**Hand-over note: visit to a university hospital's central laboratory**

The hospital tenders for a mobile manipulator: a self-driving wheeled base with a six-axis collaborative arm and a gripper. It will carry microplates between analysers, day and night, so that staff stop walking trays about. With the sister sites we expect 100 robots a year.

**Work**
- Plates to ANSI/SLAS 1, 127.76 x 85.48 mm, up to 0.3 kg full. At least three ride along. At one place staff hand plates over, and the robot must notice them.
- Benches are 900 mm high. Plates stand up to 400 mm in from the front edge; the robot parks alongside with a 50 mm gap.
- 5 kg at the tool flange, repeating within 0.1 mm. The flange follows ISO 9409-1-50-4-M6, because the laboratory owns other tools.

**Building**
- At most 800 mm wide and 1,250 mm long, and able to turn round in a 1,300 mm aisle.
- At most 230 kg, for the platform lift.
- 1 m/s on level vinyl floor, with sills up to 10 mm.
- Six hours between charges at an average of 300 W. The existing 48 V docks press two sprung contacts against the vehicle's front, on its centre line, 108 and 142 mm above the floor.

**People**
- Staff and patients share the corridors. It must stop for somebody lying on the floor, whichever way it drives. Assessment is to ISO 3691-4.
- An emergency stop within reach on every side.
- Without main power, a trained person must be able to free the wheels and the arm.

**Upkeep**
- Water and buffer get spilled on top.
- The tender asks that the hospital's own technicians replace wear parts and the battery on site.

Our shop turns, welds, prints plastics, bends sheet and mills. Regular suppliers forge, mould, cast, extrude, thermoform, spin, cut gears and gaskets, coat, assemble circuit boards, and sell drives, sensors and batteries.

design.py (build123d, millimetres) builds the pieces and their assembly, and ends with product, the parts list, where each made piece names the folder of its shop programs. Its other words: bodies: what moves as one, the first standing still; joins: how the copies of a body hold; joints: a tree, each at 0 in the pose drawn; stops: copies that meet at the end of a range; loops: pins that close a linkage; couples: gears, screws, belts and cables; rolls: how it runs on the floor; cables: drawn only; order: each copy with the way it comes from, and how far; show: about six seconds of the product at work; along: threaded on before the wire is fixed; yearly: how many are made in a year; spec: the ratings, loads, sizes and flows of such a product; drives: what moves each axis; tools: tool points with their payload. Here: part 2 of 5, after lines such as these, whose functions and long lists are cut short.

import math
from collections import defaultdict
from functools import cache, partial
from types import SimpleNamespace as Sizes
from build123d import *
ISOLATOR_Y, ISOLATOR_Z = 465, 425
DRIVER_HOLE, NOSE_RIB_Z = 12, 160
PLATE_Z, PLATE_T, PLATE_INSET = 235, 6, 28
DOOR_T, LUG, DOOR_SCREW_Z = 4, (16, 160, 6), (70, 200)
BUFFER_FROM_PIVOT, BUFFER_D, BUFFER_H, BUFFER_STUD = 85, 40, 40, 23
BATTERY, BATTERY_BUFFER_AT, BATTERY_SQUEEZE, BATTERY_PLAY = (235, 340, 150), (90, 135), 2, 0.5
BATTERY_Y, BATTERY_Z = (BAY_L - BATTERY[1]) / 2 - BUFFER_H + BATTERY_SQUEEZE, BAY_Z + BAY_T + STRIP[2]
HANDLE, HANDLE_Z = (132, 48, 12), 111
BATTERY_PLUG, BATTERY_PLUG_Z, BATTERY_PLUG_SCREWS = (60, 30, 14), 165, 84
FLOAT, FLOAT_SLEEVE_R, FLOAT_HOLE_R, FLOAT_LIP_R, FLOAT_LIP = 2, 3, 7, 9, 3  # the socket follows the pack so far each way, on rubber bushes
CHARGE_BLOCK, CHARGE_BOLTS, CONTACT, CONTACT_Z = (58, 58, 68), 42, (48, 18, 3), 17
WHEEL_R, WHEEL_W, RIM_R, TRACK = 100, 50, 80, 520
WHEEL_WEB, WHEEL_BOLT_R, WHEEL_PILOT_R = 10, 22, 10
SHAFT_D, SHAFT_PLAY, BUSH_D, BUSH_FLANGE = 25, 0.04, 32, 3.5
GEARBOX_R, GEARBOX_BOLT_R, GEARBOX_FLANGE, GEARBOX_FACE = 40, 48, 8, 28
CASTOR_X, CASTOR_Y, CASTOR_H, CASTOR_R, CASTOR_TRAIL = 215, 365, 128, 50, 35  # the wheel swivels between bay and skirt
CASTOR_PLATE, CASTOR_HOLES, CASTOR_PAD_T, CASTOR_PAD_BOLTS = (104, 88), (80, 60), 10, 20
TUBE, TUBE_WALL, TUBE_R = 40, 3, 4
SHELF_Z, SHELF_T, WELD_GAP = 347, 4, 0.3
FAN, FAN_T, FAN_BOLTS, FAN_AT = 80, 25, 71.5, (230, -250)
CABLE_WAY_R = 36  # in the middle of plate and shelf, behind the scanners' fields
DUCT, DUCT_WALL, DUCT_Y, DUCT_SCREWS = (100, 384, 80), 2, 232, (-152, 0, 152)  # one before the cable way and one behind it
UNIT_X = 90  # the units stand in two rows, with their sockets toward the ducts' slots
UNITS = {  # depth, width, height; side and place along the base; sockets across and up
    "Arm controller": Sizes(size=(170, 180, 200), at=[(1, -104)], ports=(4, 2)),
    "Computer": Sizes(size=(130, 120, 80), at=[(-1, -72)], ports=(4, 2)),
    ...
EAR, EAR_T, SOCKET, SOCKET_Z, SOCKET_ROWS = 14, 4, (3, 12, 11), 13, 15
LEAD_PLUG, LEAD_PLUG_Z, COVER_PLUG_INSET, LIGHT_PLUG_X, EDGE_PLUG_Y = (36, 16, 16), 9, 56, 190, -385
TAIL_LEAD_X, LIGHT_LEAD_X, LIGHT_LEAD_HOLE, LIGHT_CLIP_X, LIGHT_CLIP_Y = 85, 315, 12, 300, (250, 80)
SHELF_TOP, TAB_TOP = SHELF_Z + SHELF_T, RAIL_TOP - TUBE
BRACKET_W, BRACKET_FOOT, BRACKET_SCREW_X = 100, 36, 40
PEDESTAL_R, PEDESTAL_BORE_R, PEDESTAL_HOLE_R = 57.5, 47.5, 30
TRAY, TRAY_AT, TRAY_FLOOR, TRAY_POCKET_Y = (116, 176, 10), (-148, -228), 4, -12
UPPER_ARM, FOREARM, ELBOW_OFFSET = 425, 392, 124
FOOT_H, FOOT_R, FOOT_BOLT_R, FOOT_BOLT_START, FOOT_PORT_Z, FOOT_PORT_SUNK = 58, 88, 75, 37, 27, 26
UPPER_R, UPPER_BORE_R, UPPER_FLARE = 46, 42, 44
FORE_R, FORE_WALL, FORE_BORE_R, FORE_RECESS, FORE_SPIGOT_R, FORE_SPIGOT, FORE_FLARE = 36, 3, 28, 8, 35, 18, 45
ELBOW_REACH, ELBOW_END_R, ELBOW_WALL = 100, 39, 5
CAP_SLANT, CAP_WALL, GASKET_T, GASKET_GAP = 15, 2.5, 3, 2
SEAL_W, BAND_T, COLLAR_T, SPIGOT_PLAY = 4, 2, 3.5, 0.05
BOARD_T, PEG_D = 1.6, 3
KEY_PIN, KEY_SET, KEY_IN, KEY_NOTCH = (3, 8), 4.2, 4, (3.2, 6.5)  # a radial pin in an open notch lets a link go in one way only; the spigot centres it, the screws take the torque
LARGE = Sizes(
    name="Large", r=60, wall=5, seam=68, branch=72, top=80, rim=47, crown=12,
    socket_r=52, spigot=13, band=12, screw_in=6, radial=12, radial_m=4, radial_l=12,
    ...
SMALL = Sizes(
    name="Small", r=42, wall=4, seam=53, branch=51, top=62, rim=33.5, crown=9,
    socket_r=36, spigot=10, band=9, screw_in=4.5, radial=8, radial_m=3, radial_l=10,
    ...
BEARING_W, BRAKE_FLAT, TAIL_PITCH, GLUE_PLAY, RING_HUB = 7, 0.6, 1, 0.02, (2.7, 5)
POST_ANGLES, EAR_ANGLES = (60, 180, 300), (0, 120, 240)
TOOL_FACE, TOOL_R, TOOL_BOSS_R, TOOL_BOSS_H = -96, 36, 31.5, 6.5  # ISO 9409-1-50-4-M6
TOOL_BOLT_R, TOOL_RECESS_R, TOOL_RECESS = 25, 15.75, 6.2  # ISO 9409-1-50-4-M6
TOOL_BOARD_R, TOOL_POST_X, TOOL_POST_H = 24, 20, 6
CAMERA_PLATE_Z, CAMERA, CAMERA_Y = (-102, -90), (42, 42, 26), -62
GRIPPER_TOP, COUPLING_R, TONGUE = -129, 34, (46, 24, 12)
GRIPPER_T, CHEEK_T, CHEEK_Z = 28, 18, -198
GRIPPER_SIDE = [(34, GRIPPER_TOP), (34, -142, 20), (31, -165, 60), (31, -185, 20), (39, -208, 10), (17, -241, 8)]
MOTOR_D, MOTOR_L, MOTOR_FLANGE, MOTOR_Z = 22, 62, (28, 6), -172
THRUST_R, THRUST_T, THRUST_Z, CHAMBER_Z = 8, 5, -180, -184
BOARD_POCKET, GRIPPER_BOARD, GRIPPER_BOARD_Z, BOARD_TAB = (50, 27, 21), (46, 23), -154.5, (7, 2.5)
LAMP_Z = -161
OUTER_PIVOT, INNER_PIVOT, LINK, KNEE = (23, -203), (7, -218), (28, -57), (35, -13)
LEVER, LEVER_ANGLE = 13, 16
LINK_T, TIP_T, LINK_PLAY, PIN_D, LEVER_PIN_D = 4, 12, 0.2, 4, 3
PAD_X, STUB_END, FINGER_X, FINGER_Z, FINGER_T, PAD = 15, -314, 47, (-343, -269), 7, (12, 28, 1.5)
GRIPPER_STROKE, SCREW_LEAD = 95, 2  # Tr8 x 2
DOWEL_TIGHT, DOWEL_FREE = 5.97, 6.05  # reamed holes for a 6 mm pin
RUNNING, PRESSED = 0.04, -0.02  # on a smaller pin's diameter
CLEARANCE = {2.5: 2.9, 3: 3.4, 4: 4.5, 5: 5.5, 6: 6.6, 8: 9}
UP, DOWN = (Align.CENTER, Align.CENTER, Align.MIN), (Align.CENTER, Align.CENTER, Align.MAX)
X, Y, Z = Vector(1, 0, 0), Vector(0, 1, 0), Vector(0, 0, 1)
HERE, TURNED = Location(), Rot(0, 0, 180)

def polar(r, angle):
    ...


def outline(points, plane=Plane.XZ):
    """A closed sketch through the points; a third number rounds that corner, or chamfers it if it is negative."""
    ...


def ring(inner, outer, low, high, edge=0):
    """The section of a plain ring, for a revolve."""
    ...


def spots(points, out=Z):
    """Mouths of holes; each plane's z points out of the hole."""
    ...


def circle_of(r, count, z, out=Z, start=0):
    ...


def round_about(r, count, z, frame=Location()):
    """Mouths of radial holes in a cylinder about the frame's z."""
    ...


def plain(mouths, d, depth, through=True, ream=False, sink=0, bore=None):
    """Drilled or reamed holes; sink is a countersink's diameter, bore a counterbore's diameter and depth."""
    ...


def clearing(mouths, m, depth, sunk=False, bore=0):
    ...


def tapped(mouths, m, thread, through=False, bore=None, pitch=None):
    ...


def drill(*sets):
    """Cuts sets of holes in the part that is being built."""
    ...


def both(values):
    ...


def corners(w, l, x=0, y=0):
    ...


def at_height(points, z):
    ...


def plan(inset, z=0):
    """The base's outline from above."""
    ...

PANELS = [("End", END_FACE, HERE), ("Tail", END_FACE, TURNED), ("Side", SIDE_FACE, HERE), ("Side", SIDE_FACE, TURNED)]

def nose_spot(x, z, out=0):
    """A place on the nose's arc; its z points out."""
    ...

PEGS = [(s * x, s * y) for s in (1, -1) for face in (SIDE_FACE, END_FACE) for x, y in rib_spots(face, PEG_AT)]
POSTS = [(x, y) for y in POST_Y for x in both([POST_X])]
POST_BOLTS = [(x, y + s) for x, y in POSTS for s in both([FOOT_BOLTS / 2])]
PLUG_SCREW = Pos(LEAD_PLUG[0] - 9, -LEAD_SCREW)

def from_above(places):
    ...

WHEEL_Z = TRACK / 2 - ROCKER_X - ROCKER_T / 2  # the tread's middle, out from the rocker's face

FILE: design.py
BRACKET_H, BRACKET_BEND_R, BRACKET_SLOT = ISOLATOR_Z + 32 - SHELF_TOP, 1.5 * DOOR_T, (50, 20)
BRACKET_SCREWS = [(x, 8 - BRACKET_FOOT) for x in both([BRACKET_SCREW_X])]
BRACKET_HOLES = tapped(spots([(0, 0, ISOLATOR_Z - SHELF_TOP + s) for s in both([CHARGE_BOLTS / 2])], Y), 4, DOOR_T, through=True)


def make_isolator_bracket():
    """The isolator stands on its face y = 0; the leads leave through the slot."""
    t, r = DOOR_T, BRACKET_BEND_R
    with BuildPart() as bracket:
        extrude(outline([(-BRACKET_FOOT, 0), (0, 0, r + t), (0, BRACKET_H), (-t, BRACKET_H), (-t, t, r), (-BRACKET_FOOT, t)], Plane.YZ), BRACKET_W / 2, both=True)
        with BuildSketch(Plane.XZ):
            with Locations((0, ISOLATOR_Z - SHELF_TOP)):
                SlotOverall(*BRACKET_SLOT)
        extrude(amount=t, mode=Mode.SUBTRACT)
        drill(clearing(spots(at_height(BRACKET_SCREWS, t)), 4, t), BRACKET_HOLES)
    return bracket.part


def unit_place(name, number=0):
    """x runs from the face with the sockets away from the duct."""
    side, y = UNITS[name].at[number]
    return Pos(side * UNIT_X, y, SHELF_TOP) * (HERE if side > 0 else TURNED)


def ear_holes(unit):
    depth, w, h = unit.size
    return corners(depth + EAR, w - 20, depth / 2) if max(w, h) >= 100 else [(-EAR / 2, 0), (depth + EAR / 2, 0)]


def lead_spots(kind, face):
    """Where that cover's leads come down its wall."""
    return [nose_spot(x, 0).location for x in (-TAIL_LEAD_X, TAIL_LEAD_X)] if kind == "Tail" else [face.location]


COVER_PLUG = Plane((0, SHELF_TOP, -COVER_PLUG_INSET), -Z, Y).location  # from such a spot
DUCT_HOLES = clearing(spots([(0, y, DUCT_WALL) for y in DUCT_SCREWS]), 4, DUCT_WALL)
FANS = [(x, FAN_AT[1]) for x in both([FAN_AT[0]])]
FAN_SCREWS = [p for x, y in FANS for p in corners(FAN_BOLTS, FAN_BOLTS, x, y)[::2]]
UNIT_SCREWS = from_above(unit_place(name, k) * Pos(*at) for name, unit in UNITS.items() for k in range(len(unit.at)) for at in ear_holes(unit))
UNIT_SCREWS += from_above(turn * spot * COVER_PLUG * PLUG_SCREW for kind, face, turn in PANELS for spot in lead_spots(kind, face))
UNIT_SCREWS += [(x, ISOLATOR_Y + y) for x, y in BRACKET_SCREWS] + [(0, middle + y) for middle in both([DUCT_Y]) for y in DUCT_SCREWS]
SHELF_HOLES = tapped(spots(at_height(UNIT_SCREWS + FAN_SCREWS, SHELF_T)), 4, SHELF_T, through=True)


def make_shelf():
    with BuildPart() as shelf:
        with BuildSketch():
            add(plan(PLATE_INSET))
            Circle(CABLE_WAY_R, mode=Mode.SUBTRACT)
            with Locations(*[(x + math.copysign(WELD_GAP, x), y) for x, y in POSTS]):  # each post is set against its hole's inner edge
                RectangleRounded(TUBE + 2 * WELD_GAP, TUBE + 2 * WELD_GAP, TUBE_R, mode=Mode.SUBTRACT)
            with Locations(*POST_BOLTS, *PEGS):
                Circle(DRIVER_HOLE / 2, mode=Mode.SUBTRACT)
            with Locations(*FANS):  # finger guards
                for x in range(-30, 31, 10):
                    with Locations((x, 0)):
                        SlotOverall(2 * math.sqrt((FAN / 2 - 2) ** 2 - x**2), 6.5, rotation=90, mode=Mode.SUBTRACT)
        extrude(amount=SHELF_T)
        drill(SHELF_HOLES)
    return shelf.part


# ================================================================ arm: links, housings and caps
def branch_mouth(j):
    """The socket in a housing's branch; its z points out."""
    return Plane((j.branch, 0, 0), Z, X).location


def rim_plane(j, lift=0):
    """The slanted face that carries the cap."""
    return Plane(Pos(0, 0, j.rim) * Rot(0, -CAP_SLANT, 0) * Pos(0, 0, lift))


def socket_holes(j, mouth, r=None):
    r = (r or j.r - BAND_T) - 0.25
    return clearing(round_about(r, j.radial, -j.screw_in, mouth), j.radial_m, r - j.socket_r + 1, sunk=True)


def spigot_holes(j, mouth, depth=None):
    thread = depth or j.radial_l - (j.r - BAND_T - j.socket_r) + 2.2
    return tapped(round_about(j.socket_r - SPIGOT_PLAY, j.radial, -j.screw_in, mouth), j.radial_m, thread, through=bool(depth))


def key_hole(r, mouth):
    """The blind hole of the pin in the spigot for a socket of that radius."""
    return plain([Plane(mouth * Plane((SPIGOT_PLAY - r, 0, -KEY_IN), Z, -X).location)], KEY_PIN[0] + PRESSED, KEY_SET + 0.8, through=False, ream=True)


def key_notch(r, mouth):
    """Cuts that pin's notch in the wall of the socket that is being built."""
    with Locations(mouth * Pos(-r, 0, 1)):
        Box(2 * KEY_PIN[1], KEY_NOTCH[0], KEY_NOTCH[1] + 1, align=DOWN, mode=Mode.SUBTRACT)


def socket_cuts(j):
    """Sections of the bore that takes a spigot and of the rebate that takes the band, below a mouth at z = 0."""
    bore = outline([(0, -j.spigot - 1), (j.socket_r, -j.spigot - 1), (j.socket_r, -0.6), (j.socket_r + 0.6, 0), (0, 0)])
    return bore, ring(j.r - BAND_T, j.r + 6, -j.band, 1)


def housing_body(j, stock=0):
    """The outside of a joint housing as cast; stock is added at its three ends."""
    with BuildPart() as body:
        with Locations((0, 0, SEAL_W - j.seam - stock)):
            Cylinder(j.r, j.seam + j.top + stock, align=UP)
        with Locations(Plane.YZ):
            Cone(j.r - 4, j.r - 4 + 4 * (j.branch + stock) / (j.branch - j.band), j.branch + stock, align=UP)
        fillet(body.edges(Select.NEW), 3)
        split(bisect_by=rim_plane(j, stock), keep=Keep.BOTTOM)
    return body.part


def housing_room(j, stock=0):
    """The cored room of a joint housing; stock stays on the faces that are bored."""
    with BuildPart() as room:
        with Locations(Plane.YZ):
            Cylinder(j.socket_r - 3, j.branch + 30, align=UP)
        with Locations((0, 0, j.ring_top - 1)):
            Cylinder(j.r - 2.5, j.seam, align=DOWN, mode=Mode.SUBTRACT)
        revolve(outline([(0, -j.seam - 25), (j.flange_r + 0.3 - stock, -j.seam - 25), (j.flange_r + 0.3 - stock, j.seat - stock, 0.7 * stock), (j.body_r - stock, j.seat - stock),
                         (j.body_r - stock, j.ring_top + stock), (j.r - j.wall, j.ring_top + stock, 0.7 * stock), (j.r - j.wall, j.top + 15), (0, j.top + 15)]))
    return room.part


def reducer_bolts(j, z):
    """They lie evenly on both sides of the carrier's screws."""
    return circle_of(j.bolt_r, j.bolts, z, -Z, 45 - 180 / j.bolts)


def reducer_holes(j):
    return tapped(reducer_bolts(j, j.seat), j.bolt_m, j.bolt_l - j.flange_t + 1.5)


def carrier_holes(j):
    """Tapped from the reducer's side, through a relief."""
    length = j.ring_top - j.seat
    return tapped(circle_of(j.carrier_bolt_r, 4, j.seat, -Z, 45), j.bolt_m, length, through=True, bore=(CLEARANCE[j.bolt_m], length - 2.5 * j.bolt_m))


def housing(j):
    with BuildPart() as case:
        add(housing_body(j))
        add(housing_room(j), mode=Mode.SUBTRACT)
        revolve(outline([(0, j.seat), (j.body_r + 0.6, j.seat), (j.body_r, j.seat + 0.6), (0, j.seat + 0.6)]), mode=Mode.SUBTRACT)
        for cut in socket_cuts(j):
            revolve(branch_mouth(j) * cut, Axis.X, mode=Mode.SUBTRACT)
        with Locations(branch_mouth(j)):  # a milled flat on the cast ring clears the next joint's output screws
            Cylinder(j.head_room_r, j.head_room, align=DOWN, mode=Mode.SUBTRACT)
        key_notch(j.socket_r, branch_mouth(j))
        drill(reducer_holes(j), carrier_holes(j), socket_holes(j, branch_mouth(j)))
    return case.part


def make_large_housing():
    return housing(LARGE)


def make_small_housing():
    return housing(SMALL)


def board_heights(j):
    """Undersides of the control and the power board, and the top of the last standoff."""
    control = j.end_z + j.posts[0]
    power = control + BOARD_T + j.posts[1]
    return control, power, power + BOARD_T + j.posts[2]


def cap_body(j, wall=0):
    """The cap as a solid, with 1 degree of draft."""
    low = j.rim - j.r / 2
    lean = math.tan(math.radians(1))
    with BuildPart() as body:
        revolve(outline([(0, low), (j.r - wall + lean * (j.rim - low), low), (j.r - wall - lean * (j.top - wall - j.rim), j.top - wall, j.crown - wall), (0, j.top - wall)]))
    return body.part


def cap_wells(j):
    """Wells for the three screws: what they add inside and what they take from outside."""
    floor = board_heights(j)[2]
    with BuildPart() as bosses:
        with Locations(*[(*polar(j.post_r, a), floor) for a in POST_ANGLES]):
            Cone(4.8, 5, j.top - 1 - floor, align=UP)
    with BuildPart() as wells:
        with Locations(*[(*polar(j.post_r, a), floor + 2) for a in POST_ANGLES]):
            Cone(3.1, 3.3, j.top - floor, align=UP)
            Cylinder(1.7, 2, align=DOWN)
    return bosses.part, wells.part


def cap(j):
    bosses, wells = cap_wells(j)
    with BuildPart() as shell:
        add(cap_body(j))
        split(bisect_by=rim_plane(j, GASKET_GAP), keep=Keep.TOP)
        add(cap_body(j, CAP_WALL), mode=Mode.SUBTRACT)
        add(bosses)
        add(wells, mode=Mode.SUBTRACT)
    return shell.part


def make_large_cap():
    return cap(LARGE)


def make_small_cap():
    return cap(SMALL)


def gasket(j):
    """As cut; the cap's rim sinks into it by a third."""
    stretch = 1 / math.cos(math.radians(CAP_SLANT))
    with BuildPart() as sheet:
        with BuildSketch():
            Ellipse(j.r * stretch, j.r)
            Ellipse((j.r - j.wall) * stretch, j.r - j.wall, mode=Mode.SUBTRACT)
        extrude(amount=GASKET_T)
    return sheet.part


def make_large_gasket():
    return gasket(LARGE)


def make_small_gasket():
    return gasket(SMALL)


def sleeve(inner, outer, low, high, edge=0):
    with BuildPart() as part:
        revolve(ring(inner, outer, low, high, edge))
    return part.part


def make_large_band():
    return sleeve(LARGE.r - BAND_T, LARGE.r, -LARGE.band, 0)


def make_small_band():
    return sleeve(SMALL.r - BAND_T, SMALL.r, -SMALL.band, 0)


FOOT_PORT = Plane((-FOOT_R + FOOT_PORT_SUNK, 0, FOOT_PORT_Z), Z, -X)
FOOT_HOLES = [
    clearing(circle_of(FOOT_BOLT_R, 4, 30, Z, FOOT_BOLT_START), 8, 30, bore=20),
    plain(circle_of(FOOT_BOLT_R, 1, 0, -Z, FOOT_BOLT_START + 45), DOWEL_FREE, 9, through=False, ream=True),
    socket_holes(LARGE, Pos(0, 0, FOOT_H)),
]
FOOT_CABLE_HOLE = tapped([FOOT_PORT.offset(FOOT_PORT_SUNK)], 16, 45, through=True, bore=(25, FOOT_PORT_SUNK))


def make_arm_foot():
    j, pilot = LARGE, PEDESTAL_HOLE_R - 0.02
    with BuildPart() as foot:
        revolve(outline([(22, -4, -1), (pilot, -4, -1), (pilot, 0), (FOOT_R, 0, -1), (FOOT_R, 19, 7), (j.r + 4, 30, 16), (j.r, FOOT_H - j.band), (j.r, FOOT_H),
                         (j.socket_r - 4, FOOT_H), (j.socket_r - 4, 8, 3), (22, 8, -1)]))
        for cut in socket_cuts(j):
            revolve(Pos(0, 0, FOOT_H) * cut, mode=Mode.SUBTRACT)
        key_notch(j.socket_r, Pos(0, 0, FOOT_H))
        drill(*FOOT_HOLES, FOOT_CABLE_HOLE)
    return foot.part


UPPER_L = UPPER_ARM - 2 * LARGE.branch
UPPER_ENDS = [Location(), Pos(0, 0, UPPER_L) * Rot(180, 0, 0)]
UPPER_HOLES = [holes for mouth in UPPER_ENDS for holes in (spigot_holes(LARGE, mouth, LARGE.socket_r - UPPER_BORE_R - 1.5), key_hole(LARGE.socket_r, mouth))]


def make_upper_arm():
    j, spigot = LARGE, LARGE.socket_r - SPIGOT_PLAY
    outside = [(spigot, -j.spigot, -0.8), (spigot, 0), (j.r, 0, -0.4), (j.r, 5, 10), (UPPER_R, UPPER_FLARE, 60)]
    inside = [(UPPER_BORE_R, 32), (UPPER_BORE_R + 2.5, 22), (UPPER_BORE_R + 2.5, -j.spigot, -0.8)]
    far = lambda points: [(p[0], UPPER_L - p[1], *p[2:]) for p in points[::-1]]
    with BuildPart() as tube:
        revolve(outline(outside + far(outside) + far(inside) + inside))
        drill(*UPPER_HOLES)
    return tube.part


ELBOW_Z = ELBOW_OFFSET - LARGE.seam  # the forearm's axis above the socket's mouth
ELBOW_END = Plane((ELBOW_REACH, 0, ELBOW_Z), Z, X).location
ELBOW_MOUTH = Rot(180, 0, 0)
ELBOW_BEND = [((60, 12), (-60, 12)), ((60.5, 13.5), (-58, 35)), ((62, 15.2), (-44, 63)), ((65, 16.5), (-16, 85)), ((70, 17), (28, 94.5)), ((80, 17), (80, 95))]
ELBOW_HOLES = [
    socket_holes(LARGE, ELBOW_MOUTH),
    clearing(round_about(ELBOW_END_R - 0.3, 6, -FORE_SPIGOT / 2, ELBOW_END), 4, 6, sunk=True),
]


def elbow_body(inner=False, stock=0):
    """The bend from the elbow's socket to the forearm's tube: round sections, each from the bend's inside to its outside."""
    walls = (LARGE.r - LARGE.socket_r + 3, 8, 6, ELBOW_WALL, ELBOW_WALL, ELBOW_END_R - FORE_SPIGOT_R + 3)
    rounds = []
    for (a, b), wall in zip(ELBOW_BEND, walls):
        a, b = Vector(a[0], 0, a[1]), Vector(b[0], 0, b[1])
        rounds.append(Wire.make_circle((a - b).length / 2 - wall * inner, Plane((a + b) / 2, a - b, (a - b).cross(Y))))
    with BuildPart() as body:
        add(Solid.make_loft(rounds))
        with Locations((0, 0, LARGE.band)):
            Cylinder(LARGE.r - walls[0] * inner, LARGE.band + stock, align=DOWN)
        start = ELBOW_BEND[-1][0][0]
        with Locations(Plane((start, 0, ELBOW_Z), -Z, X)):
            Cylinder(ELBOW_END_R - walls[-1] * inner, ELBOW_REACH - start + stock, align=UP)
    return body.part


def make_elbow():
    with BuildPart() as elbow:
        add(elbow_body())
        add(elbow_body(inner=True, stock=1), mode=Mode.SUBTRACT)
        for cut in socket_cuts(LARGE):
            revolve(ELBOW_MOUTH * cut, mode=Mode.SUBTRACT)
        bore = outline([(0, -FORE_SPIGOT - 1), (FORE_SPIGOT_R, -FORE_SPIGOT - 1), (FORE_SPIGOT_R, -0.6), (FORE_SPIGOT_R + 0.6, 0), (0, 0)])
        revolve(ELBOW_END * bore, Axis((0, 0, ELBOW_Z), X), mode=Mode.SUBTRACT)
        key_notch(LARGE.socket_r, ELBOW_MOUTH)
        key_notch(FORE_SPIGOT_R, ELBOW_END)
        drill(*ELBOW_HOLES)
    return elbow.part


FORE_L = FOREARM - ELBOW_REACH - SMALL.branch
FORE_WRIST = Pos(0, 0, FORE_L) * Rot(180, 0, 0)
FORE_HOLES = [
    tapped(round_about(FORE_SPIGOT_R - SPIGOT_PLAY, 6, -FORE_SPIGOT / 2), 4, FORE_SPIGOT_R - FORE_BORE_R + 1, through=True),
    spigot_holes(SMALL, FORE_WRIST, SMALL.socket_r - FORE_BORE_R + 1),
    key_hole(FORE_SPIGOT_R, Location()),
    key_hole(SMALL.socket_r, FORE_WRIST),
]


def make_forearm():
    j, near, far, room = SMALL, FORE_SPIGOT_R - SPIGOT_PLAY, SMALL.socket_r - SPIGOT_PLAY, FORE_R - FORE_WALL
    outside = [(near, -FORE_SPIGOT, -0.8), (near, 0), (ELBOW_END_R, 0, -0.4), (ELBOW_END_R, 6), (FORE_R, FORE_FLARE, 150), (FORE_R, FORE_L - FORE_FLARE, 120), (j.r, FORE_L - 5, 10),
               (j.r, FORE_L, -0.4), (far, FORE_L), (far, FORE_L + j.spigot, -0.8)]
    inside = [(FORE_BORE_R, FORE_L + j.spigot, -0.8), (FORE_BORE_R, FORE_L - FORE_RECESS), (room, FORE_L - FORE_RECESS), (room, FORE_RECESS), (FORE_BORE_R, FORE_RECESS),
              (FORE_BORE_R, -FORE_SPIGOT, -0.8)]
    with BuildPart() as tube:
        revolve(outline(outside + inside))
        drill(*FORE_HOLES)
    return tube.part


# ================================================================ inside a joint
def output_holes(j):
    return clearing(circle_of(j.out_bolt_r, j.bolts, j.out_z - j.web, -Z), j.out_m, j.web)


def output_spigot_holes(j):
    mouth = Pos(0, 0, -j.seam)
    return spigot_holes(j, mouth), key_hole(j.socket_r, mouth)


def output_flange(j):
    spigot, collar, end = j.socket_r - SPIGOT_PLAY, COLLAR_T - j.seam, -j.seam - j.spigot
    with BuildPart() as flange:
        revolve(outline([(j.tube_r, j.out_z - j.web, -0.4), (j.recess_r, j.out_z - j.web), (j.recess_r, end, -0.5), (spigot, end, -0.8), (spigot, -j.seam), (j.r - BAND_T, -j.seam),
                         (j.r - BAND_T, collar, -0.5), (j.body_r + 1, collar, -0.5), (j.body_r + 1, j.out_z + 1.5), (j.out_r + 0.02, j.out_z + 1.5, -0.3), (j.out_r + 0.02, j.out_z),
                         (j.tube_r, j.out_z, -0.4)]))
        drill(output_holes(j), *output_spigot_holes(j))
    return flange.part


def make_large_output_flange():
    return output_flange(LARGE)


def make_small_output_flange():
    return output_flange(SMALL)


def track_z(j):
    """Height of the encoder rings' magnetic faces, 1.5 under the readers."""
    return board_heights(j)[0] - 2.5


def cable_tube(j):
    """Bonded into the output flange up to its collar; it carries the output's encoder ring."""
    low, shoulder, top, seat = j.out_z - j.web, track_z(j) - 2, track_z(j) + RING_HUB[1], j.tube_r - GLUE_PLAY
    with BuildPart() as tube:
        revolve(outline([(j.tube_r - 1.5, low - 1.5, -0.5), (j.tube_r + 1.5, low - 1.5, -0.3), (j.tube_r + 1.5, low), (seat, low), (seat, j.out_z), (j.tube_r - 0.2, j.out_z + 1),
                         (j.tube_r - 0.2, shoulder), (j.tube_r - 0.5, shoulder), (j.tube_r - 0.5, top), (j.tube_r - 1.5, top, -0.3)]))
    return tube.part


def make_large_cable_tube():
    return cable_tube(LARGE)


def make_small_cable_tube():
    return cable_tube(SMALL)


def rotor_holes(j):
    """They lie outside the magnets, so that the shaft comes off the reducer with its rotor on it."""
    return clearing(circle_of(j.in_bolt_r, 4, j.in_z + j.hub_t), 3, j.hub_t, sunk=True)


def rotor_end(j):
    return track_z(j) - 4


def brake_hub_top(j):
    return j.end_z + j.brake_t - 3


def rotor_shaft(j):
    """Its tail has a fine thread for the ring nut that clamps the bearing and the brake's hub."""
    pilot, seat, journal, hub = j.in_bore_r - 0.01, j.rotor_bore_r - 0.02, j.bearing_r[0] + 0.005, j.in_z + j.hub_t
    end, tail, bearing_top = rotor_end(j), j.tail_r - 0.02, j.bearing_z + BEARING_W
    with BuildPart() as shaft:
        revolve(outline([(j.shaft_bore_r, j.in_z - 3, -0.3), (pilot, j.in_z - 3, -0.4), (pilot, j.in_z), (j.in_r, j.in_z, -0.3), (j.in_r, hub, -0.3), (seat + 1, hub),
                         (seat + 1, j.stack[0]), (seat, j.stack[0]), (seat, j.stack[1] + 1, -0.5), (journal + 1.5, j.stack[1] + 1), (journal + 1.5, j.bearing_z),
                         (journal, j.bearing_z), (journal, bearing_top - 0.5), (tail, bearing_top), (tail, end, -0.6), (j.shaft_bore_r, end, -0.3)]))
        with Locations((tail - BRAKE_FLAT, 0, j.end_z)):  # drives the brake's hub
            Box(5, 2 * tail, 30, align=(Align.MIN, Align.CENTER, Align.MIN), mode=Mode.SUBTRACT)
        drill(rotor_holes(j))
    return shaft.part


def make_large_rotor_shaft():
    return rotor_shaft(LARGE)


def make_small_rotor_shaft():
    return rotor_shaft(SMALL)


def carrier_wall(j):
    return j.stack[1] + j.coil + 1


def lead_window(j):
    """Where the motor's leads leave the carrier; their plug passes it."""
    return Plane((0, j.carrier_r, carrier_wall(j) - 0.3 - j.window[1] / 2), X, Y)


def window_sketch(j, grow=0):
    with BuildSketch() as sketch:
        RectangleRounded(j.window[0] + 2 * grow, j.window[1] + 2 * grow, 2.5 + grow)
    return sketch.sketch


def carrier_holes_all(j):
    return [clearing(circle_of(j.carrier_bolt_r, 4, j.ring_top + j.carrier_t, Z, 45), j.bolt_m, j.carrier_t), tapped(circle_of(j.post_r, 6, j.end_z), 3, 7)]


def motor_carrier(j):
    pilot, bore, flange, wall = j.body_r - 0.02, j.stator_r + 0.025, j.r - j.wall - 1, carrier_wall(j)
    with BuildPart() as cup:
        revolve(outline([(bore, j.ring_top - 2.5, -0.5), (pilot, j.ring_top - 2.5, -0.5), (pilot, j.ring_top), (flange, j.ring_top, -0.5), (flange, j.ring_top + j.carrier_t, -0.5),
                         (j.carrier_r, j.ring_top + j.carrier_t), (j.carrier_r, j.end_z, -0.5), (j.bearing_r[1], j.end_z, -0.4), (j.bearing_r[1], j.bearing_z - 0.2),
                         (j.bearing_r[1] - 1.5, j.bearing_z - 0.2), (j.bearing_r[1] - 1.5, wall), (j.stator_r - 1, wall), (j.stator_r - 1, j.stack[1]), (bore, j.stack[1])]))
        extrude(lead_window(j).location * window_sketch(j), j.stator_r - j.carrier_r - 3, mode=Mode.SUBTRACT)
        drill(*carrier_holes_all(j))
    return cup.part


def make_large_motor_carrier():
    return motor_carrier(LARGE)


def make_small_motor_carrier():
    return motor_carrier(SMALL)


def board_flat(j):
    """The boards end here on the branch's side, to let the cables down."""
    return j.board_r - 6


LEAD_ANGLE = 105  # of the motor's socket; the boards have a second flat there, for its leads
PLUGS = {  # pitch, and from the row of pins to the end of the mated plug
    "XT30": (5, 22), "MR30": (3.5, 22), "Micro-Fit": (3, 16.6), "GH": (1.25, 7),
}


def board_socket(plug, at, facing):
    """The middle of its row of pins, and the way its mouth faces."""
    return Sizes(plug=plug, at=at, facing=facing, place=Pos(*at) * Rot(0, 0, facing))


def facing_tube(plug, r, angle):
    return board_socket(plug, polar(r, angle), angle + 180)


# Every plug passes the cable tube that its lead goes through, and has room behind it for the lead's bend.
LARGE.sockets = {
    "tube power": facing_tube("XT30", 34, 270), "branch power": board_socket("XT30", (19, 0), 0), "wrist power": facing_tube("Micro-Fit", 28, 220),
    "tube bus": facing_tube("GH", 22, 180), "branch bus": board_socket("GH", (28, -13), 0), "motor": board_socket("MR30", polar(20, LEAD_ANGLE), LEAD_ANGLE),
}
SMALL.sockets = {
    "tube power": facing_tube("Micro-Fit", 19.5, 180), "branch power": board_socket("Micro-Fit", (13.8, 0), 0),
    "tube bus": facing_tube("GH", 18, 255), "branch bus": board_socket("GH", (19, -11), 0), "motor": board_socket("Micro-Fit", polar(13.5, LEAD_ANGLE), LEAD_ANGLE),
}
TOOL_SOCKETS = {"power": facing_tube("Micro-Fit", 19, 90), "bus": facing_tube("GH", 14.5, 180)}


def socket_pegs(sockets):
    """Pegs of Molex 43650."""
    return [socket.place * Pos(4.32, 0) for socket in sockets.values() if socket.plug == "Micro-Fit"]


def joint_board(j, hole_r, pegs=()):
    with BuildPart() as board:
        with BuildSketch():
            Circle(j.board_r)
            Circle(hole_r, mode=Mode.SUBTRACT)
            for angle, flat in ((0, board_flat(j)), (LEAD_ANGLE, j.board_r - 3)):
                with PolarLocations(flat, 1, angle):
                    Rectangle(10, 2 * j.board_r, align=(Align.MIN, Align.CENTER), mode=Mode.SUBTRACT)
            with Locations(*[polar(j.post_r, a) for a in POST_ANGLES]):
                Circle(1.6, mode=Mode.SUBTRACT)
            for peg in pegs:
                with Locations(peg):
                    Circle(PEG_D / 2, mode=Mode.SUBTRACT)
        extrude(amount=BOARD_T)
    return board.part


def make_large_control_board():
    return joint_board(LARGE, LARGE.tube_r + RING_HUB[0] + 0.5)


def make_large_power_board():
    return joint_board(LARGE, LARGE.board_hole_r, socket_pegs(LARGE.sockets))


def make_small_control_board():
    return joint_board(SMALL, SMALL.tube_r + RING_HUB[0] + 0.5)


def make_small_power_board():
    return joint_board(SMALL, SMALL.board_hole_r, socket_pegs(SMALL.sockets))


# ================================================================ bought parts of a joint
def reducer_threads(j):
    """The tapped holes of the output and of the input."""
    return tapped(circle_of(j.out_bolt_r, j.bolts, j.out_z, -Z), j.out_m, 2 * j.out_m), tapped(circle_of(j.in_bolt_r, 4, j.in_z), 3, 7)


def make_reducer_case(j):
    """Circular spline and the outer ring of the crossed roller bearing."""
    with BuildPart() as case:
        revolve(outline([(j.in_r + 0.5, j.body_end), (j.body_r - 0.01, j.body_end, -0.8), (j.body_r - 0.01, j.seat), (j.flange_r, j.seat, -0.4), (j.flange_r, j.seat - j.flange_t, -0.4),
                         (j.body_r, j.seat - j.flange_t), (j.body_r, j.out_z + 2, -0.8), (j.out_r + 0.05, j.out_z + 2), (j.out_r + 0.05, j.seat - 2), (j.in_bore_r + 2.55, j.seat - 2),
                         (j.in_bore_r + 2.55, j.in_z - 9.1), (j.in_r + 0.5, j.in_z - 9.1)]))
        drill(clearing(reducer_bolts(j, j.seat - j.flange_t), j.bolt_m, j.flange_t))
    return case.part


def make_reducer_output(j):
    """Flexspline and the inner ring of the crossed roller bearing."""
    with BuildPart() as disc:
        revolve(ring(j.in_bore_r + 2.55, j.out_r, j.out_z, j.seat - 2.1, 0.3))
        drill(reducer_threads(j)[0])
    return disc.part


def make_reducer_input(j):
    """The hollow shaft with the wave generator."""
    with BuildPart() as shaft:
        revolve(outline([(j.in_bore_r, j.out_z + 1), (j.in_bore_r + 2.5, j.out_z + 1), (j.in_bore_r + 2.5, j.in_z - 9), (j.in_r, j.in_z - 9), (j.in_r, j.in_z, -0.3), (j.in_bore_r, j.in_z, -0.4)]))
        drill(reducer_threads(j)[1])
    return shaft.part


def stator_slots(j):
    with BuildSketch(Plane.XY.offset(j.stack[0])) as slots:
        with PolarLocations((j.gap_r + j.stator_r - 1.5) / 2, 18):
            Rectangle(j.stator_r - j.gap_r - 4, 0.16 * j.gap_r)
    return slots.sketch


def make_stator(j):
    with BuildPart() as stack:
        revolve(ring(j.gap_r, j.stator_r, *j.stack))
        extrude(stator_slots(j), j.stack[1] - j.stack[0], mode=Mode.SUBTRACT)
    return stack.part


def make_windings(j):
    with BuildPart() as coils:
        extrude(stator_slots(j), j.stack[1] - j.stack[0])
        for low in (j.stack[0] - j.coil, j.stack[1]):
            revolve(ring(j.gap_r + 0.5, j.stator_r - 2, low, low + j.coil, 0.6))
    return coils.part


def make_rotor(j):
    with BuildPart() as rotor:
        revolve(ring(j.rotor_bore_r, j.gap_r - 0.6, *j.stack))
        with BuildSketch(Plane.XY.offset(j.stack[0])):  # gaps between the 16 magnets
            with PolarLocations(j.gap_r - 0.6, 16):
                Rectangle(4, 1)
        extrude(amount=j.stack[1] - j.stack[0], mode=Mode.SUBTRACT)
    return rotor.part


def make_bearing_inner(j):
    return sleeve(j.bearing_r[0], j.bearing_r[0] + 1.9, 0, BEARING_W)


def make_bearing_outer(j):
    return sleeve(j.bearing_r[0] + 1.95, j.bearing_r[1], 0, BEARING_W, 0.3)


def make_wave_washer(j):
    return sleeve(j.bearing_r[1] - 2.8, j.bearing_r[1] - 0.2, j.bearing_z + BEARING_W, j.end_z)


BRAKE_EAR_T = 4


def make_brake_body(j):
    bore, disc = j.tail_r + 3, j.brake_r - 3
    with BuildPart() as brake:
        with BuildSketch(Plane.XY.offset(j.end_z)):
            with PolarLocations(j.post_r - 1.5, 3, EAR_ANGLES[0]):
                SlotCenterToCenter(3, 7)
        extrude(amount=BRAKE_EAR_T)
        revolve(outline([(bore, j.end_z), (j.brake_r, j.end_z), (j.brake_r, j.end_z + j.brake_t, -0.8), (bore, j.end_z + j.brake_t), (bore, j.end_z + 4.6), (disc + 0.5, j.end_z + 4.6),
                         (disc + 0.5, j.end_z + 2.4), (bore, j.end_z + 2.4)]))
        drill(clearing(circle_of(j.post_r, 3, j.end_z + BRAKE_EAR_T, Z, EAR_ANGLES[0]), 3, BRAKE_EAR_T))
    return brake.part


def make_brake_disc(j):
    """Its hub's nose stands on the bearing's inner ring."""
    hub, disc, nose, low, top = j.tail_r + 2.5, j.brake_r - 3, j.tail_r + 1.7, j.bearing_z + BEARING_W, brake_hub_top(j)
    with BuildPart() as rotor:
        revolve(outline([(j.tail_r, low), (nose, low), (nose, j.end_z), (hub, j.end_z), (hub, j.end_z + 2.5), (disc, j.end_z + 2.5), (disc, j.end_z + 4.5), (hub, j.end_z + 4.5),
                         (hub, top), (j.tail_r, top)]))
        with BuildSketch(Plane.XY.offset(j.end_z + 0.5)):  # the flat in its bore
            Circle(j.tail_r + 1)
            split(bisect_by=Plane.YZ.offset(j.tail_r - BRAKE_FLAT))
        extrude(amount=top - j.end_z - 0.5)
    return rotor.part

def make_motor_ring(j):
    """A self-locking ring nut with two holes for a pin spanner, and a rim with the magnetic track."""
    top, r, hub, low = track_z(j), j.track_r[1], j.tail_r + 2.5, brake_hub_top(j)
    with BuildPart() as part:
        revolve(outline([(j.tail_r, low), (hub, low), (hub, low + 3.5), (r + 2.5, low + 3.5), (r + 2.5, top), (r - 2.5, top), (r - 2.5, top - 2.5), (j.tail_r, top - 2.5)]))
        drill(plain(circle_of((j.tail_r + r - 2.5) / 2, 2, top - 2.5), 2.5, 2, through=False))
    return part.part


def ring_screw(j):
    """It faces the low side of the housing's rim."""
    return tapped([Plane((-j.tube_r - RING_HUB[0], 0, track_z(j) + RING_HUB[1] / 2), Z, -X)], 3, RING_HUB[0] + 0.7, through=True)


def make_output_ring(j):
    bore, hub, rim, face = j.tube_r - 0.48, j.tube_r + RING_HUB[0], j.track_r[0] + 2, track_z(j)
    with BuildPart() as part:
        revolve(outline([(bore, face - 2), (rim, face - 2), (rim, face), (hub, face), (hub, face + RING_HUB[1]), (bore, face + RING_HUB[1])]))
        drill(ring_screw(j))
    return part.part


def make_support_bush(j):
    """Steadies the cable tube in the end of the rotor's shaft."""
    bore, body, end = j.tube_r - 0.1, j.shaft_bore_r + 0.03, rotor_end(j)
    with BuildPart() as bush:
        revolve(outline([(bore, end - 5), (body, end - 5, -0.3), (body, end), (body + 0.75, end), (body + 0.75, end + 1), (bore, end + 1)]))
    return bush.part


def make_lead_bush(j):
    with BuildPart() as bush:
        extrude(window_sketch(j, 0.02), j.stator_r - j.carrier_r + 0.1)
        extrude(window_sketch(j, 1), 0.6)
        extrude(window_sketch(j, -1), j.carrier_r, both=True, mode=Mode.SUBTRACT)
    return bush.part


def make_seam_seal(j):
    """As moulded: 2 % under the collar that it is stretched over, with a lip that presses on the housing."""
    inner, top, lip = 0.98 * (j.r - BAND_T), SEAL_W - j.seam, j.r - BAND_T / 2
    with BuildPart() as seal:
        revolve(outline([(inner, -j.seam), (j.r, -j.seam, -0.4), (j.r, top - 0.4), (lip, top + 0.5), (j.r - BAND_T, top - 0.5), (inner, top - 0.5)]))
    return seal.part


# ================================================================ tool flange, camera plate and gripper
TOOL_MOUTH_R, TOOL_FLOOR, TOOL_SEAT = SMALL.r, TOOL_FACE + 13, -SMALL.seam - SMALL.spigot - 1  # the flange has no band, so its own mouth backs J6's seam seal
TOOL_PORT = Plane((0, -TOOL_R, -78), Z, -Y)
TOOL_HOLES = [
    tapped(circle_of(TOOL_BOLT_R, 4, TOOL_FACE, -Z, 45), 6, 8.5),
    plain(circle_of(TOOL_BOLT_R, 1, TOOL_FACE, -Z, 90), 6, 7.5, through=False, ream=True),
    socket_holes(SMALL, Pos(0, 0, -SMALL.seam), TOOL_MOUTH_R),
    tapped([TOOL_PORT.offset(1)], 8, 12, through=True, bore=(11, 1.6)),
    tapped(spots([(x, 0, TOOL_FLOOR) for x in both([TOOL_POST_X])]), 3, 6.5),
]


def make_tool_flange():
    j, shoulder, floor, seat = SMALL, TOOL_FACE + TOOL_BOSS_H, TOOL_FLOOR, TOOL_SEAT
    with BuildPart() as flange:
        revolve(outline([(0, TOOL_FACE + TOOL_RECESS), (TOOL_RECESS_R, TOOL_FACE + TOOL_RECESS), (TOOL_RECESS_R, TOOL_FACE, -1), (TOOL_BOSS_R - 0.01, TOOL_FACE, -1),
                         (TOOL_BOSS_R - 0.01, shoulder), (TOOL_R, shoulder, -0.5), (TOOL_R, seat - 7), (TOOL_MOUTH_R, seat), (TOOL_MOUTH_R, -j.seam), (j.socket_r, -j.seam, -0.6),
                         (j.socket_r, seat), (28, seat), (28, floor), (0, floor)]))
        key_notch(j.socket_r, Pos(0, 0, -j.seam))
        drill(*TOOL_HOLES)
    return flange.part


def make_tool_board():
    with BuildPart() as board:
        with BuildSketch():
            Circle(TOOL_BOARD_R)
            with GridLocations(2 * TOOL_POST_X, 0, 2, 1):
                Circle(1.6, mode=Mode.SUBTRACT)
            with Locations(*socket_pegs(TOOL_SOCKETS)):
                Circle(PEG_D / 2, mode=Mode.SUBTRACT)
        extrude(amount=BOARD_T)
    return board.part


CAMERA_SCREWS = [(x, CAMERA_Y) for x in both([10])]
CAMERA_PLATE_HOLES = [
    clearing(circle_of(TOOL_BOLT_R, 4, TOOL_FACE, Z, 45), 6, TOOL_FACE - CAMERA_PLATE_Z[0]),
    plain(circle_of(TOOL_BOLT_R, 1, TOOL_FACE, Z, 90), DOWEL_FREE, TOOL_FACE - CAMERA_PLATE_Z[0], ream=True),
    clearing(spots(at_height(CAMERA_SCREWS, CAMERA_PLATE_Z[1])), 3, CAMERA_PLATE_Z[1] - CAMERA_PLATE_Z[0], bore=4),
]


def make_camera_plate():
    low, high = CAMERA_PLATE_Z
    with BuildPart() as plate:
        with BuildSketch(Plane.XY.offset(low)) as sketch:
            Circle(TOOL_R)
            RectangleRounded(CAMERA[0], CAMERA[1] / 2 - CAMERA_Y, 6, align=(Align.CENTER, Align.MAX))  # the camera's arm
            fillet(sketch.vertices().filter_by(lambda v: abs(math.hypot(v.X, v.Y) - TOOL_R) < 0.01 and v.Y < -10), 10)
            Circle(TOOL_RECESS_R, mode=Mode.SUBTRACT)
        extrude(amount=high - low)
        with Locations((0, 0, TOOL_FACE)):
            Cylinder(TOOL_BOSS_R + 0.02, high - TOOL_FACE, align=UP, mode=Mode.SUBTRACT)
        drill(*CAMERA_PLATE_HOLES)
    return plate.part


TONGUE_GAP, MOTOR_ROOM_R, MOTOR_ROOM_TOP = 26, MOTOR_D / 2 + 0.5, MOTOR_Z + MOTOR_L + 0.1
TONGUE_SCREWS = [(x, GRIPPER_TOP - TONGUE[2] / 2) for x in both([(TONGUE[0] + TONGUE_GAP) / 4])]
COUPLING_HOLES = [
    clearing(circle_of(TOOL_BOLT_R, 4, GRIPPER_TOP, -Z, 45), 6, CAMERA_PLATE_Z[0] - GRIPPER_TOP, bore=10),
    plain(circle_of(TOOL_BOLT_R, 1, CAMERA_PLATE_Z[0], Z, 90), DOWEL_TIGHT, 10, through=False, ream=True),
    tapped(spots([(x, TONGUE[1] / 2, z) for x, z in TONGUE_SCREWS], Y), 4, TONGUE[1], through=True),
]
COUPLING_TOP, COUPLING_PILOT_R = CAMERA_PLATE_Z[0], TOOL_RECESS_R - 0.02
COUPLING_SECTION = [(COUPLING_R, GRIPPER_TOP, -1), (COUPLING_R, COUPLING_TOP, -1), (COUPLING_PILOT_R, COUPLING_TOP), (COUPLING_PILOT_R, COUPLING_TOP + 5, -0.8), (0, COUPLING_TOP + 5),
                    (0, MOTOR_ROOM_TOP), (MOTOR_ROOM_R, MOTOR_ROOM_TOP)]


def make_coupling():
    with BuildPart() as coupling:
        revolve(outline([*COUPLING_SECTION, (MOTOR_ROOM_R, GRIPPER_TOP)]))
        with BuildSketch(Plane.XY.offset(GRIPPER_TOP)):  # two lugs between the gripper's halves, beside the motor
            Rectangle(*TONGUE[:2])
            Rectangle(TONGUE_GAP, TONGUE[1], mode=Mode.SUBTRACT)
        extrude(amount=-TONGUE[2])
        drill(*COUPLING_HOLES)
    return coupling.part


CHAMBER_T = TIP_T / 2 + LINK_T + 2 * LINK_PLAY
HALF_SCREW, BOARD_SEAT = (22, -179), BOARD_POCKET[2] - BOARD_TAB[1]
GRIPPER_BOARD_SCREWS = [(x, GRIPPER_BOARD_Z) for x in both([19])]
HALF_INNER_HOLES = [
    plain(spots([(s * x, CHAMBER_T, z) for x, z in (OUTER_PIVOT, INNER_PIVOT) for s in (1, -1)], -Y), PIN_D, 5.5, through=False, ream=True),
    tapped(spots([(-HALF_SCREW[0], 0, HALF_SCREW[1])], -Y), 3, 8),
    tapped(spots([(x, BOARD_SEAT, z) for x, z in GRIPPER_BOARD_SCREWS], -Y), 2.5, 4.5),
]
HALF_OUTER_HOLES = [
    clearing(spots([(x, GRIPPER_T, z) for x, z in TONGUE_SCREWS], Y), 4, GRIPPER_T - TONGUE[1] / 2, bore=4.5),
    clearing(spots([(HALF_SCREW[0], GRIPPER_T, HALF_SCREW[1])], Y), 3, GRIPPER_T, bore=9),
    plain(spots([(0, GRIPPER_T, LAMP_Z)], Y), 10, GRIPPER_T - BOARD_POCKET[2], ream=True),
]
HALF_POCKETS = {  # width, top, bottom, corner radius and depth from the parting
    "lugs'": (TONGUE[0] + 0.2, GRIPPER_TOP + 10, GRIPPER_TOP - TONGUE[2] - 5, 3, TONGUE[1] / 2),
    "board's": (BOARD_POCKET[0], GRIPPER_BOARD_Z + BOARD_POCKET[1] / 2, GRIPPER_BOARD_Z - BOARD_POCKET[1] / 2, 4, BOARD_SEAT),
    "motor flange's": (MOTOR_FLANGE[0] + 0.2, MOTOR_Z + 9, MOTOR_Z - 0.3, 3, MOTOR_FLANGE[0] / 2 + 0.1),
    "thrust bearing's": (2 * THRUST_R + 6.4, MOTOR_Z + 4, THRUST_Z, 3, THRUST_R + 0.1),
    "screw's": (10, THRUST_Z + 5, CHAMBER_Z - 5, 3, 5),
    "links'": (120, CHAMBER_Z, CHAMBER_Z - 80, 3, CHAMBER_T),
}


def board_relief():
    """The room under the board, which lies only on a tab at each screw."""
    with BuildSketch() as relief:
        RectangleRounded(*BOARD_POCKET[:2], 4)
        for x, _ in GRIPPER_BOARD_SCREWS:
            with Locations((2 * x, 0)):
                SlotCenterToCenter(2 * abs(x), BOARD_TAB[0], mode=Mode.SUBTRACT)
        fillet(relief.vertices().filter_by(lambda v: abs(v.X) > BOARD_POCKET[0] / 2 - 0.1 and abs(v.Y) < BOARD_TAB[0]), 3)
    return relief.sketch


def make_gripper_half():
    with BuildPart() as half:
        extrude(outline(GRIPPER_SIDE + [(-p[0], *p[1:]) for p in GRIPPER_SIDE[::-1]]), GRIPPER_T, Y)
        with Locations((0, CHEEK_T, CHEEK_Z)):
            Box(100, GRIPPER_T, 60, align=(Align.CENTER, Align.MIN, Align.MAX), mode=Mode.SUBTRACT)
        for width, top, bottom, radius, depth in HALF_POCKETS.values():
            with BuildSketch(Plane.XZ):
                with Locations((0, (top + bottom) / 2)):
                    RectangleRounded(width, top - bottom, radius)
            extrude(amount=-depth, mode=Mode.SUBTRACT)
        extrude(Plane((0, BOARD_SEAT, GRIPPER_BOARD_Z), X, Y).location * board_relief(), BOARD_TAB[1], Y, mode=Mode.SUBTRACT)
        drill(*HALF_INNER_HOLES, *HALF_OUTER_HOLES)
    return half.part


LEVER_END = polar(LEVER, 180 - LEVER_ANGLE)
OUTER_LINK_HOLES = [plain(spots([(*p, LINK_T)]), d, LINK_T, ream=True) for p, d in (((0, 0), PIN_D + RUNNING), (LINK, PIN_D + PRESSED), (LEVER_END, LEVER_PIN_D + PRESSED))]
INNER_LINK_HOLES = OUTER_LINK_HOLES[:2]


def link_plate(bars, holes):
    with BuildPart() as link:
        with BuildSketch():
            for a, b, width in bars:
                SlotCenterPoint(((a[0] + b[0]) / 2, (a[1] + b[1]) / 2), b, width)
        extrude(amount=LINK_T)
        drill(*holes)
    return link.part


def make_outer_link():
    return link_plate([(LEVER_END, (0, 0), 8.5), ((0, 0), KNEE, 11.5), (KNEE, LINK, 11)], OUTER_LINK_HOLES)


def make_inner_link():
    return link_plate([((0, 0), LINK, 10)], INNER_LINK_HOLES)


TIP_PINS = [(x + LINK[0], z + LINK[1]) for x, z in (OUTER_PIVOT, INNER_PIVOT)]
FINGER_SCREWS = [FINGER_Z[1] - 5, FINGER_Z[1] - 13]
TIP_HOLES = [
    plain(spots([(x, TIP_T / 2, z) for x, z in TIP_PINS], Y), PIN_D + RUNNING, TIP_T, ream=True),
    tapped(spots([(FINGER_X, 0, z) for z in FINGER_SCREWS], X), 3, 6),
]


def make_fingertip():
    (ox, oz), (ix, iz), face, heel = *TIP_PINS, PAD_X + PAD[2], FINGER_Z[1] - 18
    with BuildPart() as tip:
        extrude(outline([(ox + 6, oz + 6, 5), (ox + 6, FINGER_Z[1] + 3.2, 2), (FINGER_X, FINGER_Z[1] + 3.2, 3.1), (FINGER_X, heel, 1), (face + 9, heel, 4), (face + 8, STUB_END, 2), (face, STUB_END, 1),
                         (face, iz - 3, 3), (ix - 6, iz + 3, 5), (ox - 4, oz + 6, 5)]), TIP_T / 2, both=True)
        drill(*TIP_HOLES)
    return tip.part


FINGER_HOLES = clearing(spots([(FINGER_X + FINGER_T, 0, z) for z in FINGER_SCREWS], X), 3, FINGER_T, sunk=True)


def make_finger():
    with BuildPart() as finger:
        extrude(outline([(FINGER_X, FINGER_Z[1]), (FINGER_X + FINGER_T, FINGER_Z[1], -1), (FINGER_X + FINGER_T, FINGER_Z[0], -3), (FINGER_X, FINGER_Z[0], -0.5)]), TIP_T / 2, both=True)
        drill(FINGER_HOLES)
    return finger.part


def make_finger_pad():
    with BuildPart() as pad:
        with BuildSketch():
            RectangleRounded(*PAD[:2], 1)
        extrude(amount=PAD[2])
    return pad.part


NUT_Z = OUTER_PIVOT[1] + LEVER_END[1]
NUT, NUT_BELOW, NUT_SLOT = (31, TIP_T, 13), 4.5, (9.7, 12.3)
NUT_HOLE = tapped(spots([(0, 0, NUT[2] - NUT_BELOW)]), 8, NUT[2], through=True, pitch=SCREW_LEAD)


def make_drive_nut():
    with BuildPart() as nut:
        with BuildSketch(Plane.XZ):
            with Locations((0, NUT[2] / 2 - NUT_BELOW)):
                RectangleRounded(NUT[0], NUT[2], 2)
            with GridLocations(sum(NUT_SLOT), 0, 2, 1):
                SlotCenterToCenter(NUT_SLOT[1] - NUT_SLOT[0], LEVER_PIN_D + 0.1, mode=Mode.SUBTRACT)
        extrude(amount=TIP_T / 2, both=True)
        drill(NUT_HOLE)
    return nut.part


def make_gripper_board():
    with BuildPart() as board:
        with BuildSketch():
            RectangleRounded(*GRIPPER_BOARD, 3)
            with Locations(*[(x, 0) for x, _ in GRIPPER_BOARD_SCREWS]):
                Circle(1.35, mode=Mode.SUBTRACT)
        extrude(amount=BOARD_T)
    return board.part


SCREW_END, THRUST_TOP = -213, THRUST_Z + THRUST_T


def make_gripper_motor():
    """Its square flange lies in both halves and takes the torque."""
    with BuildPart() as motor:
        with Locations((0, 0, MOTOR_Z)):
            Box(MOTOR_FLANGE[0], *MOTOR_FLANGE, align=UP)
        chamfer(motor.edges().filter_by(Axis.Y), 2)
        with Locations((0, 0, MOTOR_Z)):
            Cylinder(MOTOR_D / 2, MOTOR_L, align=UP)
            Cylinder(3.03, 10, align=UP, mode=Mode.SUBTRACT)
    return motor.part


def make_gripper_screw():
    """Its collar lays the pull of a grip on the thrust bearing."""
    with BuildPart() as screw:
        revolve(outline([(0, SCREW_END), (4, SCREW_END, -1), (4, THRUST_TOP), (THRUST_R - 0.5, THRUST_TOP), (THRUST_R - 0.5, MOTOR_Z - 0.1), (3, MOTOR_Z - 0.1), (3, MOTOR_Z + 9.9), (0, MOTOR_Z + 9.9)]))
    return screw.part


def make_thrust_shaft_ring():
    """With the balls and their cage."""
    return sleeve(4, THRUST_R - 0.1, THRUST_Z + 1.55, THRUST_TOP, 0.2)


def make_thrust_seat_ring():
    return sleeve(4.1, THRUST_R, THRUST_Z, THRUST_Z + 1.5, 0.2)


CAMERA_HOLES = tapped(spots(at_height(CAMERA_SCREWS, CAMERA_PLATE_Z[0])), 3, 5)


def make_camera():
    with BuildPart() as camera:
        with BuildSketch(Plane((0, CAMERA_Y, CAMERA_PLATE_Z[0]))):
            RectangleRounded(*CAMERA[:2], 7)
        extrude(amount=-CAMERA[2])
        with Locations(*[(x, CAMERA_Y, CAMERA_PLATE_Z[0] - CAMERA[2]) for x in both([9])]):
            Cylinder(6, 3, mode=Mode.SUBTRACT)
        with Locations((-CAMERA[0] / 2, CAMERA_Y, CAMERA_PLATE_Z[0] - CAMERA[2] / 2)):  # the cable's plug
            Box(24, 14, 8)
        drill(CAMERA_HOLES)
    return camera.part


# ================================================================ bought parts of the base
GEARBOX_THREADS = tapped(circle_of(WHEEL_BOLT_R, 6, GEARBOX_FACE), 6, 12)
DRIVE_END = -190


def make_wheel_drive():
    """Planetary gearbox and servo motor; z runs out from the rocker's face."""
    with BuildPart() as drive:
        revolve(outline([(0, -62), (GEARBOX_R - 0.02, -62, -1), (GEARBOX_R - 0.02, 0), (GEARBOX_BOLT_R + 7, 0), (GEARBOX_BOLT_R + 7, GEARBOX_FLANGE, -0.5), (38, GEARBOX_FLANGE), (38, 24, -1),
                         (30.05, 24), (30.05, -20), (0, -20)]))
        with BuildSketch(Plane.XY.offset(-62)):
            RectangleRounded(60, 60, 10)
        extrude(amount=DRIVE_END + 62)
        drill(clearing(circle_of(GEARBOX_BOLT_R, 6, GEARBOX_FLANGE), 6, GEARBOX_FLANGE))
    return drive.part


def make_wheel_drive_output():
    with BuildPart() as flange:
        revolve(outline([(0, -19.9), (30, -19.9), (30, GEARBOX_FACE, -0.5), (WHEEL_PILOT_R - 0.02, GEARBOX_FACE), (WHEEL_PILOT_R - 0.02, GEARBOX_FACE + 5, -0.8), (0, GEARBOX_FACE + 5)]))
        drill(GEARBOX_THREADS)
    return flange.part


def make_tyre():
    low, high = WHEEL_Z - WHEEL_W / 2, WHEEL_Z + WHEEL_W / 2
    with BuildPart() as tyre:
        revolve(outline([(RIM_R, low), (WHEEL_R, low, 6), (WHEEL_R, high, 6), (RIM_R, high)]))
    return tyre.part


CASTOR_AXLE = Plane((0, CASTOR_TRAIL, CASTOR_R - CASTOR_H), Y, X)


def make_castor_plate():
    with BuildPart() as plate:
        with BuildSketch():
            RectangleRounded(100, 85, 7.5)
            with Locations(*corners(*CASTOR_HOLES)):
                Circle(4.5, mode=Mode.SUBTRACT)
        extrude(amount=-3)
        revolve(outline([(0, -3), (23, -3), (29, -7.5), (6, -7.5), (6, -15.6), (9, -15.6), (6, -18.6), (0, -18.6)]))  # upper ball race and king pin
    return plate.part


def make_castor_fork():
    axle = CASTOR_R - CASTOR_H
    with BuildPart() as fork:
        extrude(outline([(-32, -13), (32, -13), (CASTOR_TRAIL + 16, axle - 13, 12), (CASTOR_TRAIL - 10, axle - 13, 10), (-32, -24)], Plane.YZ), 24.5, both=True)
        with Locations((0, 0, -15.5)):
            Box(44, 200, 100, align=DOWN, mode=Mode.SUBTRACT)
        revolve(outline([(0, -13), (32, -13), (29, -7.55), (0, -7.55)]))  # lower ball race
        Cylinder(6.05, 40, mode=Mode.SUBTRACT)
        with Locations(CASTOR_AXLE):
            Cylinder(5, 62)
    return fork.part


def make_castor_wheel():
    with BuildPart() as wheel:
        half = [(5.05, 21.8), (11, 21.8), (11, 7), (33, 7), (33, 16), (CASTOR_R, 16, 5)]
        revolve(CASTOR_AXLE.location * outline(half + [(p[0], -p[1], *p[2:]) for p in half[::-1]]), Axis(CASTOR_AXLE.origin, X))
    return wheel.part


def make_rocker_bush():
    with BuildPart() as bush:
        revolve(outline([(SHAFT_D / 2 + 0.02, -12.5), (BUSH_D / 2 + 0.015, -12.5, -0.6), (BUSH_D / 2 + 0.015, 0), (19.5, 0), (19.5, BUSH_FLANGE), (SHAFT_D / 2 + 0.02, BUSH_FLANGE, -0.6)]))
    return bush.part


def make_end_washer():
    return sleeve(4.2, 18, 0, 4, 0.3)


def studded(r, height, m, stud):
    with BuildPart() as part:
        revolve(outline([(0, -stud), (m / 2, -stud, -0.5), (m / 2, 0), (r, 0), (r, height, 1), (0, height)]))
    return part.part


def make_buffer():
    return studded(BUFFER_D / 2, BUFFER_H, 8, BUFFER_STUD)


def make_plate_sensor():
    return studded(11, 20, 5, TRAY[2])


def make_edge_grommet(r, sheet):
    with BuildPart() as grommet:
        revolve(outline([(r - 3, -2, 1), (r + 1.2, -2, -1.4), (r + 1.2, 0), (r, 0), (r, sheet), (r + 3, sheet), (r + 3, sheet + 2, 1), (r - 3, sheet + 2, 1)]))
    return grommet.part


def make_battery():
    """A handle at its outer end, a sunk grip in its top, and its plug sunk into the inner end."""
    w, l, h = BATTERY
    with BuildPart() as battery:
        Box(*BATTERY, align=UP)
        chamfer(battery.edges().filter_by(Axis.Z) + battery.edges().group_by(Axis.Z)[0], 5)
        with BuildSketch(Plane((0, l / 2, HANDLE_Z - BATTERY_Z))):
            RectangleRounded(HANDLE[0], 2 * HANDLE[1], 18)
            RectangleRounded(HANDLE[0] - 2 * HANDLE[2], 2 * (HANDLE[1] - HANDLE[2]), 6, mode=Mode.SUBTRACT)
        extrude(amount=HANDLE[2] / 2, both=True)
        with BuildSketch(Plane((0, -l / 4, h))):
            RectangleRounded(120, 70, 10)
        extrude(amount=-30, mode=Mode.SUBTRACT)
        with Locations((0, -l / 4, h)):
            Box(w / 2 + 10, 16, 8, align=DOWN)
        with BuildSketch(Plane((0, -l / 2, BATTERY_PLUG_Z - BATTERY_Z), X, -Y)):
            RectangleRounded(*BATTERY_PLUG[:2], 3)
        extrude(amount=-BATTERY_PLUG[2], mode=Mode.SUBTRACT)
    return battery.part


BATTERY_SOCKET_T, BATTERY_SOCKET_H = 5, 20
FLOAT_TOP, FLOAT_FLANGE = BATTERY_SOCKET_T + FLOAT_LIP, 1.6


def make_battery_socket():
    """Its tapered nose finds the battery's plug as the pack slides home."""
    with BuildPart() as socket:
        with BuildSketch():
            RectangleRounded(BATTERY_PLUG_SCREWS + 24, BATTERY_PLUG[1] + 8, 4)
            with GridLocations(BATTERY_PLUG_SCREWS, 0, 2, 1):
                Circle(FLOAT_HOLE_R, mode=Mode.SUBTRACT)
        extrude(amount=BATTERY_SOCKET_T)
        with BuildSketch(Plane.XY.offset(BATTERY_SOCKET_H)):
            RectangleRounded(BATTERY_PLUG[0] - 0.4, BATTERY_PLUG[1] - 0.4, 4)
        extrude(amount=1 - BATTERY_SOCKET_H - FLOAT_LIP - DOOR_T - BATTERY_PLUG[2])
        chamfer(socket.edges().group_by(Axis.Z)[0], 3)
    return socket.part


def make_float_bush():
    """One goes into the hole from each side of the flange."""
    with BuildPart() as bush:
        revolve(outline([(FLOAT_SLEEVE_R, -BATTERY_SOCKET_T / 2), (FLOAT_HOLE_R, -BATTERY_SOCKET_T / 2, -0.5), (FLOAT_HOLE_R, 0), (FLOAT_LIP_R, 0), (FLOAT_LIP_R, FLOAT_LIP, -0.8), (FLOAT_SLEEVE_R, FLOAT_LIP)]))
    return bush.part


def make_float_sleeve():
    """The screw is drawn tight on it and leaves the rubber free."""
    bore = CLEARANCE[4] / 2
    with BuildPart() as part:
        revolve(outline([(bore, -FLOAT_LIP), (FLOAT_SLEEVE_R, -FLOAT_LIP), (FLOAT_SLEEVE_R, FLOAT_TOP), (FLOAT_LIP_R, FLOAT_TOP), (FLOAT_LIP_R, FLOAT_TOP + FLOAT_FLANGE), (bore, FLOAT_TOP + FLOAT_FLANGE)]))
    return part.part
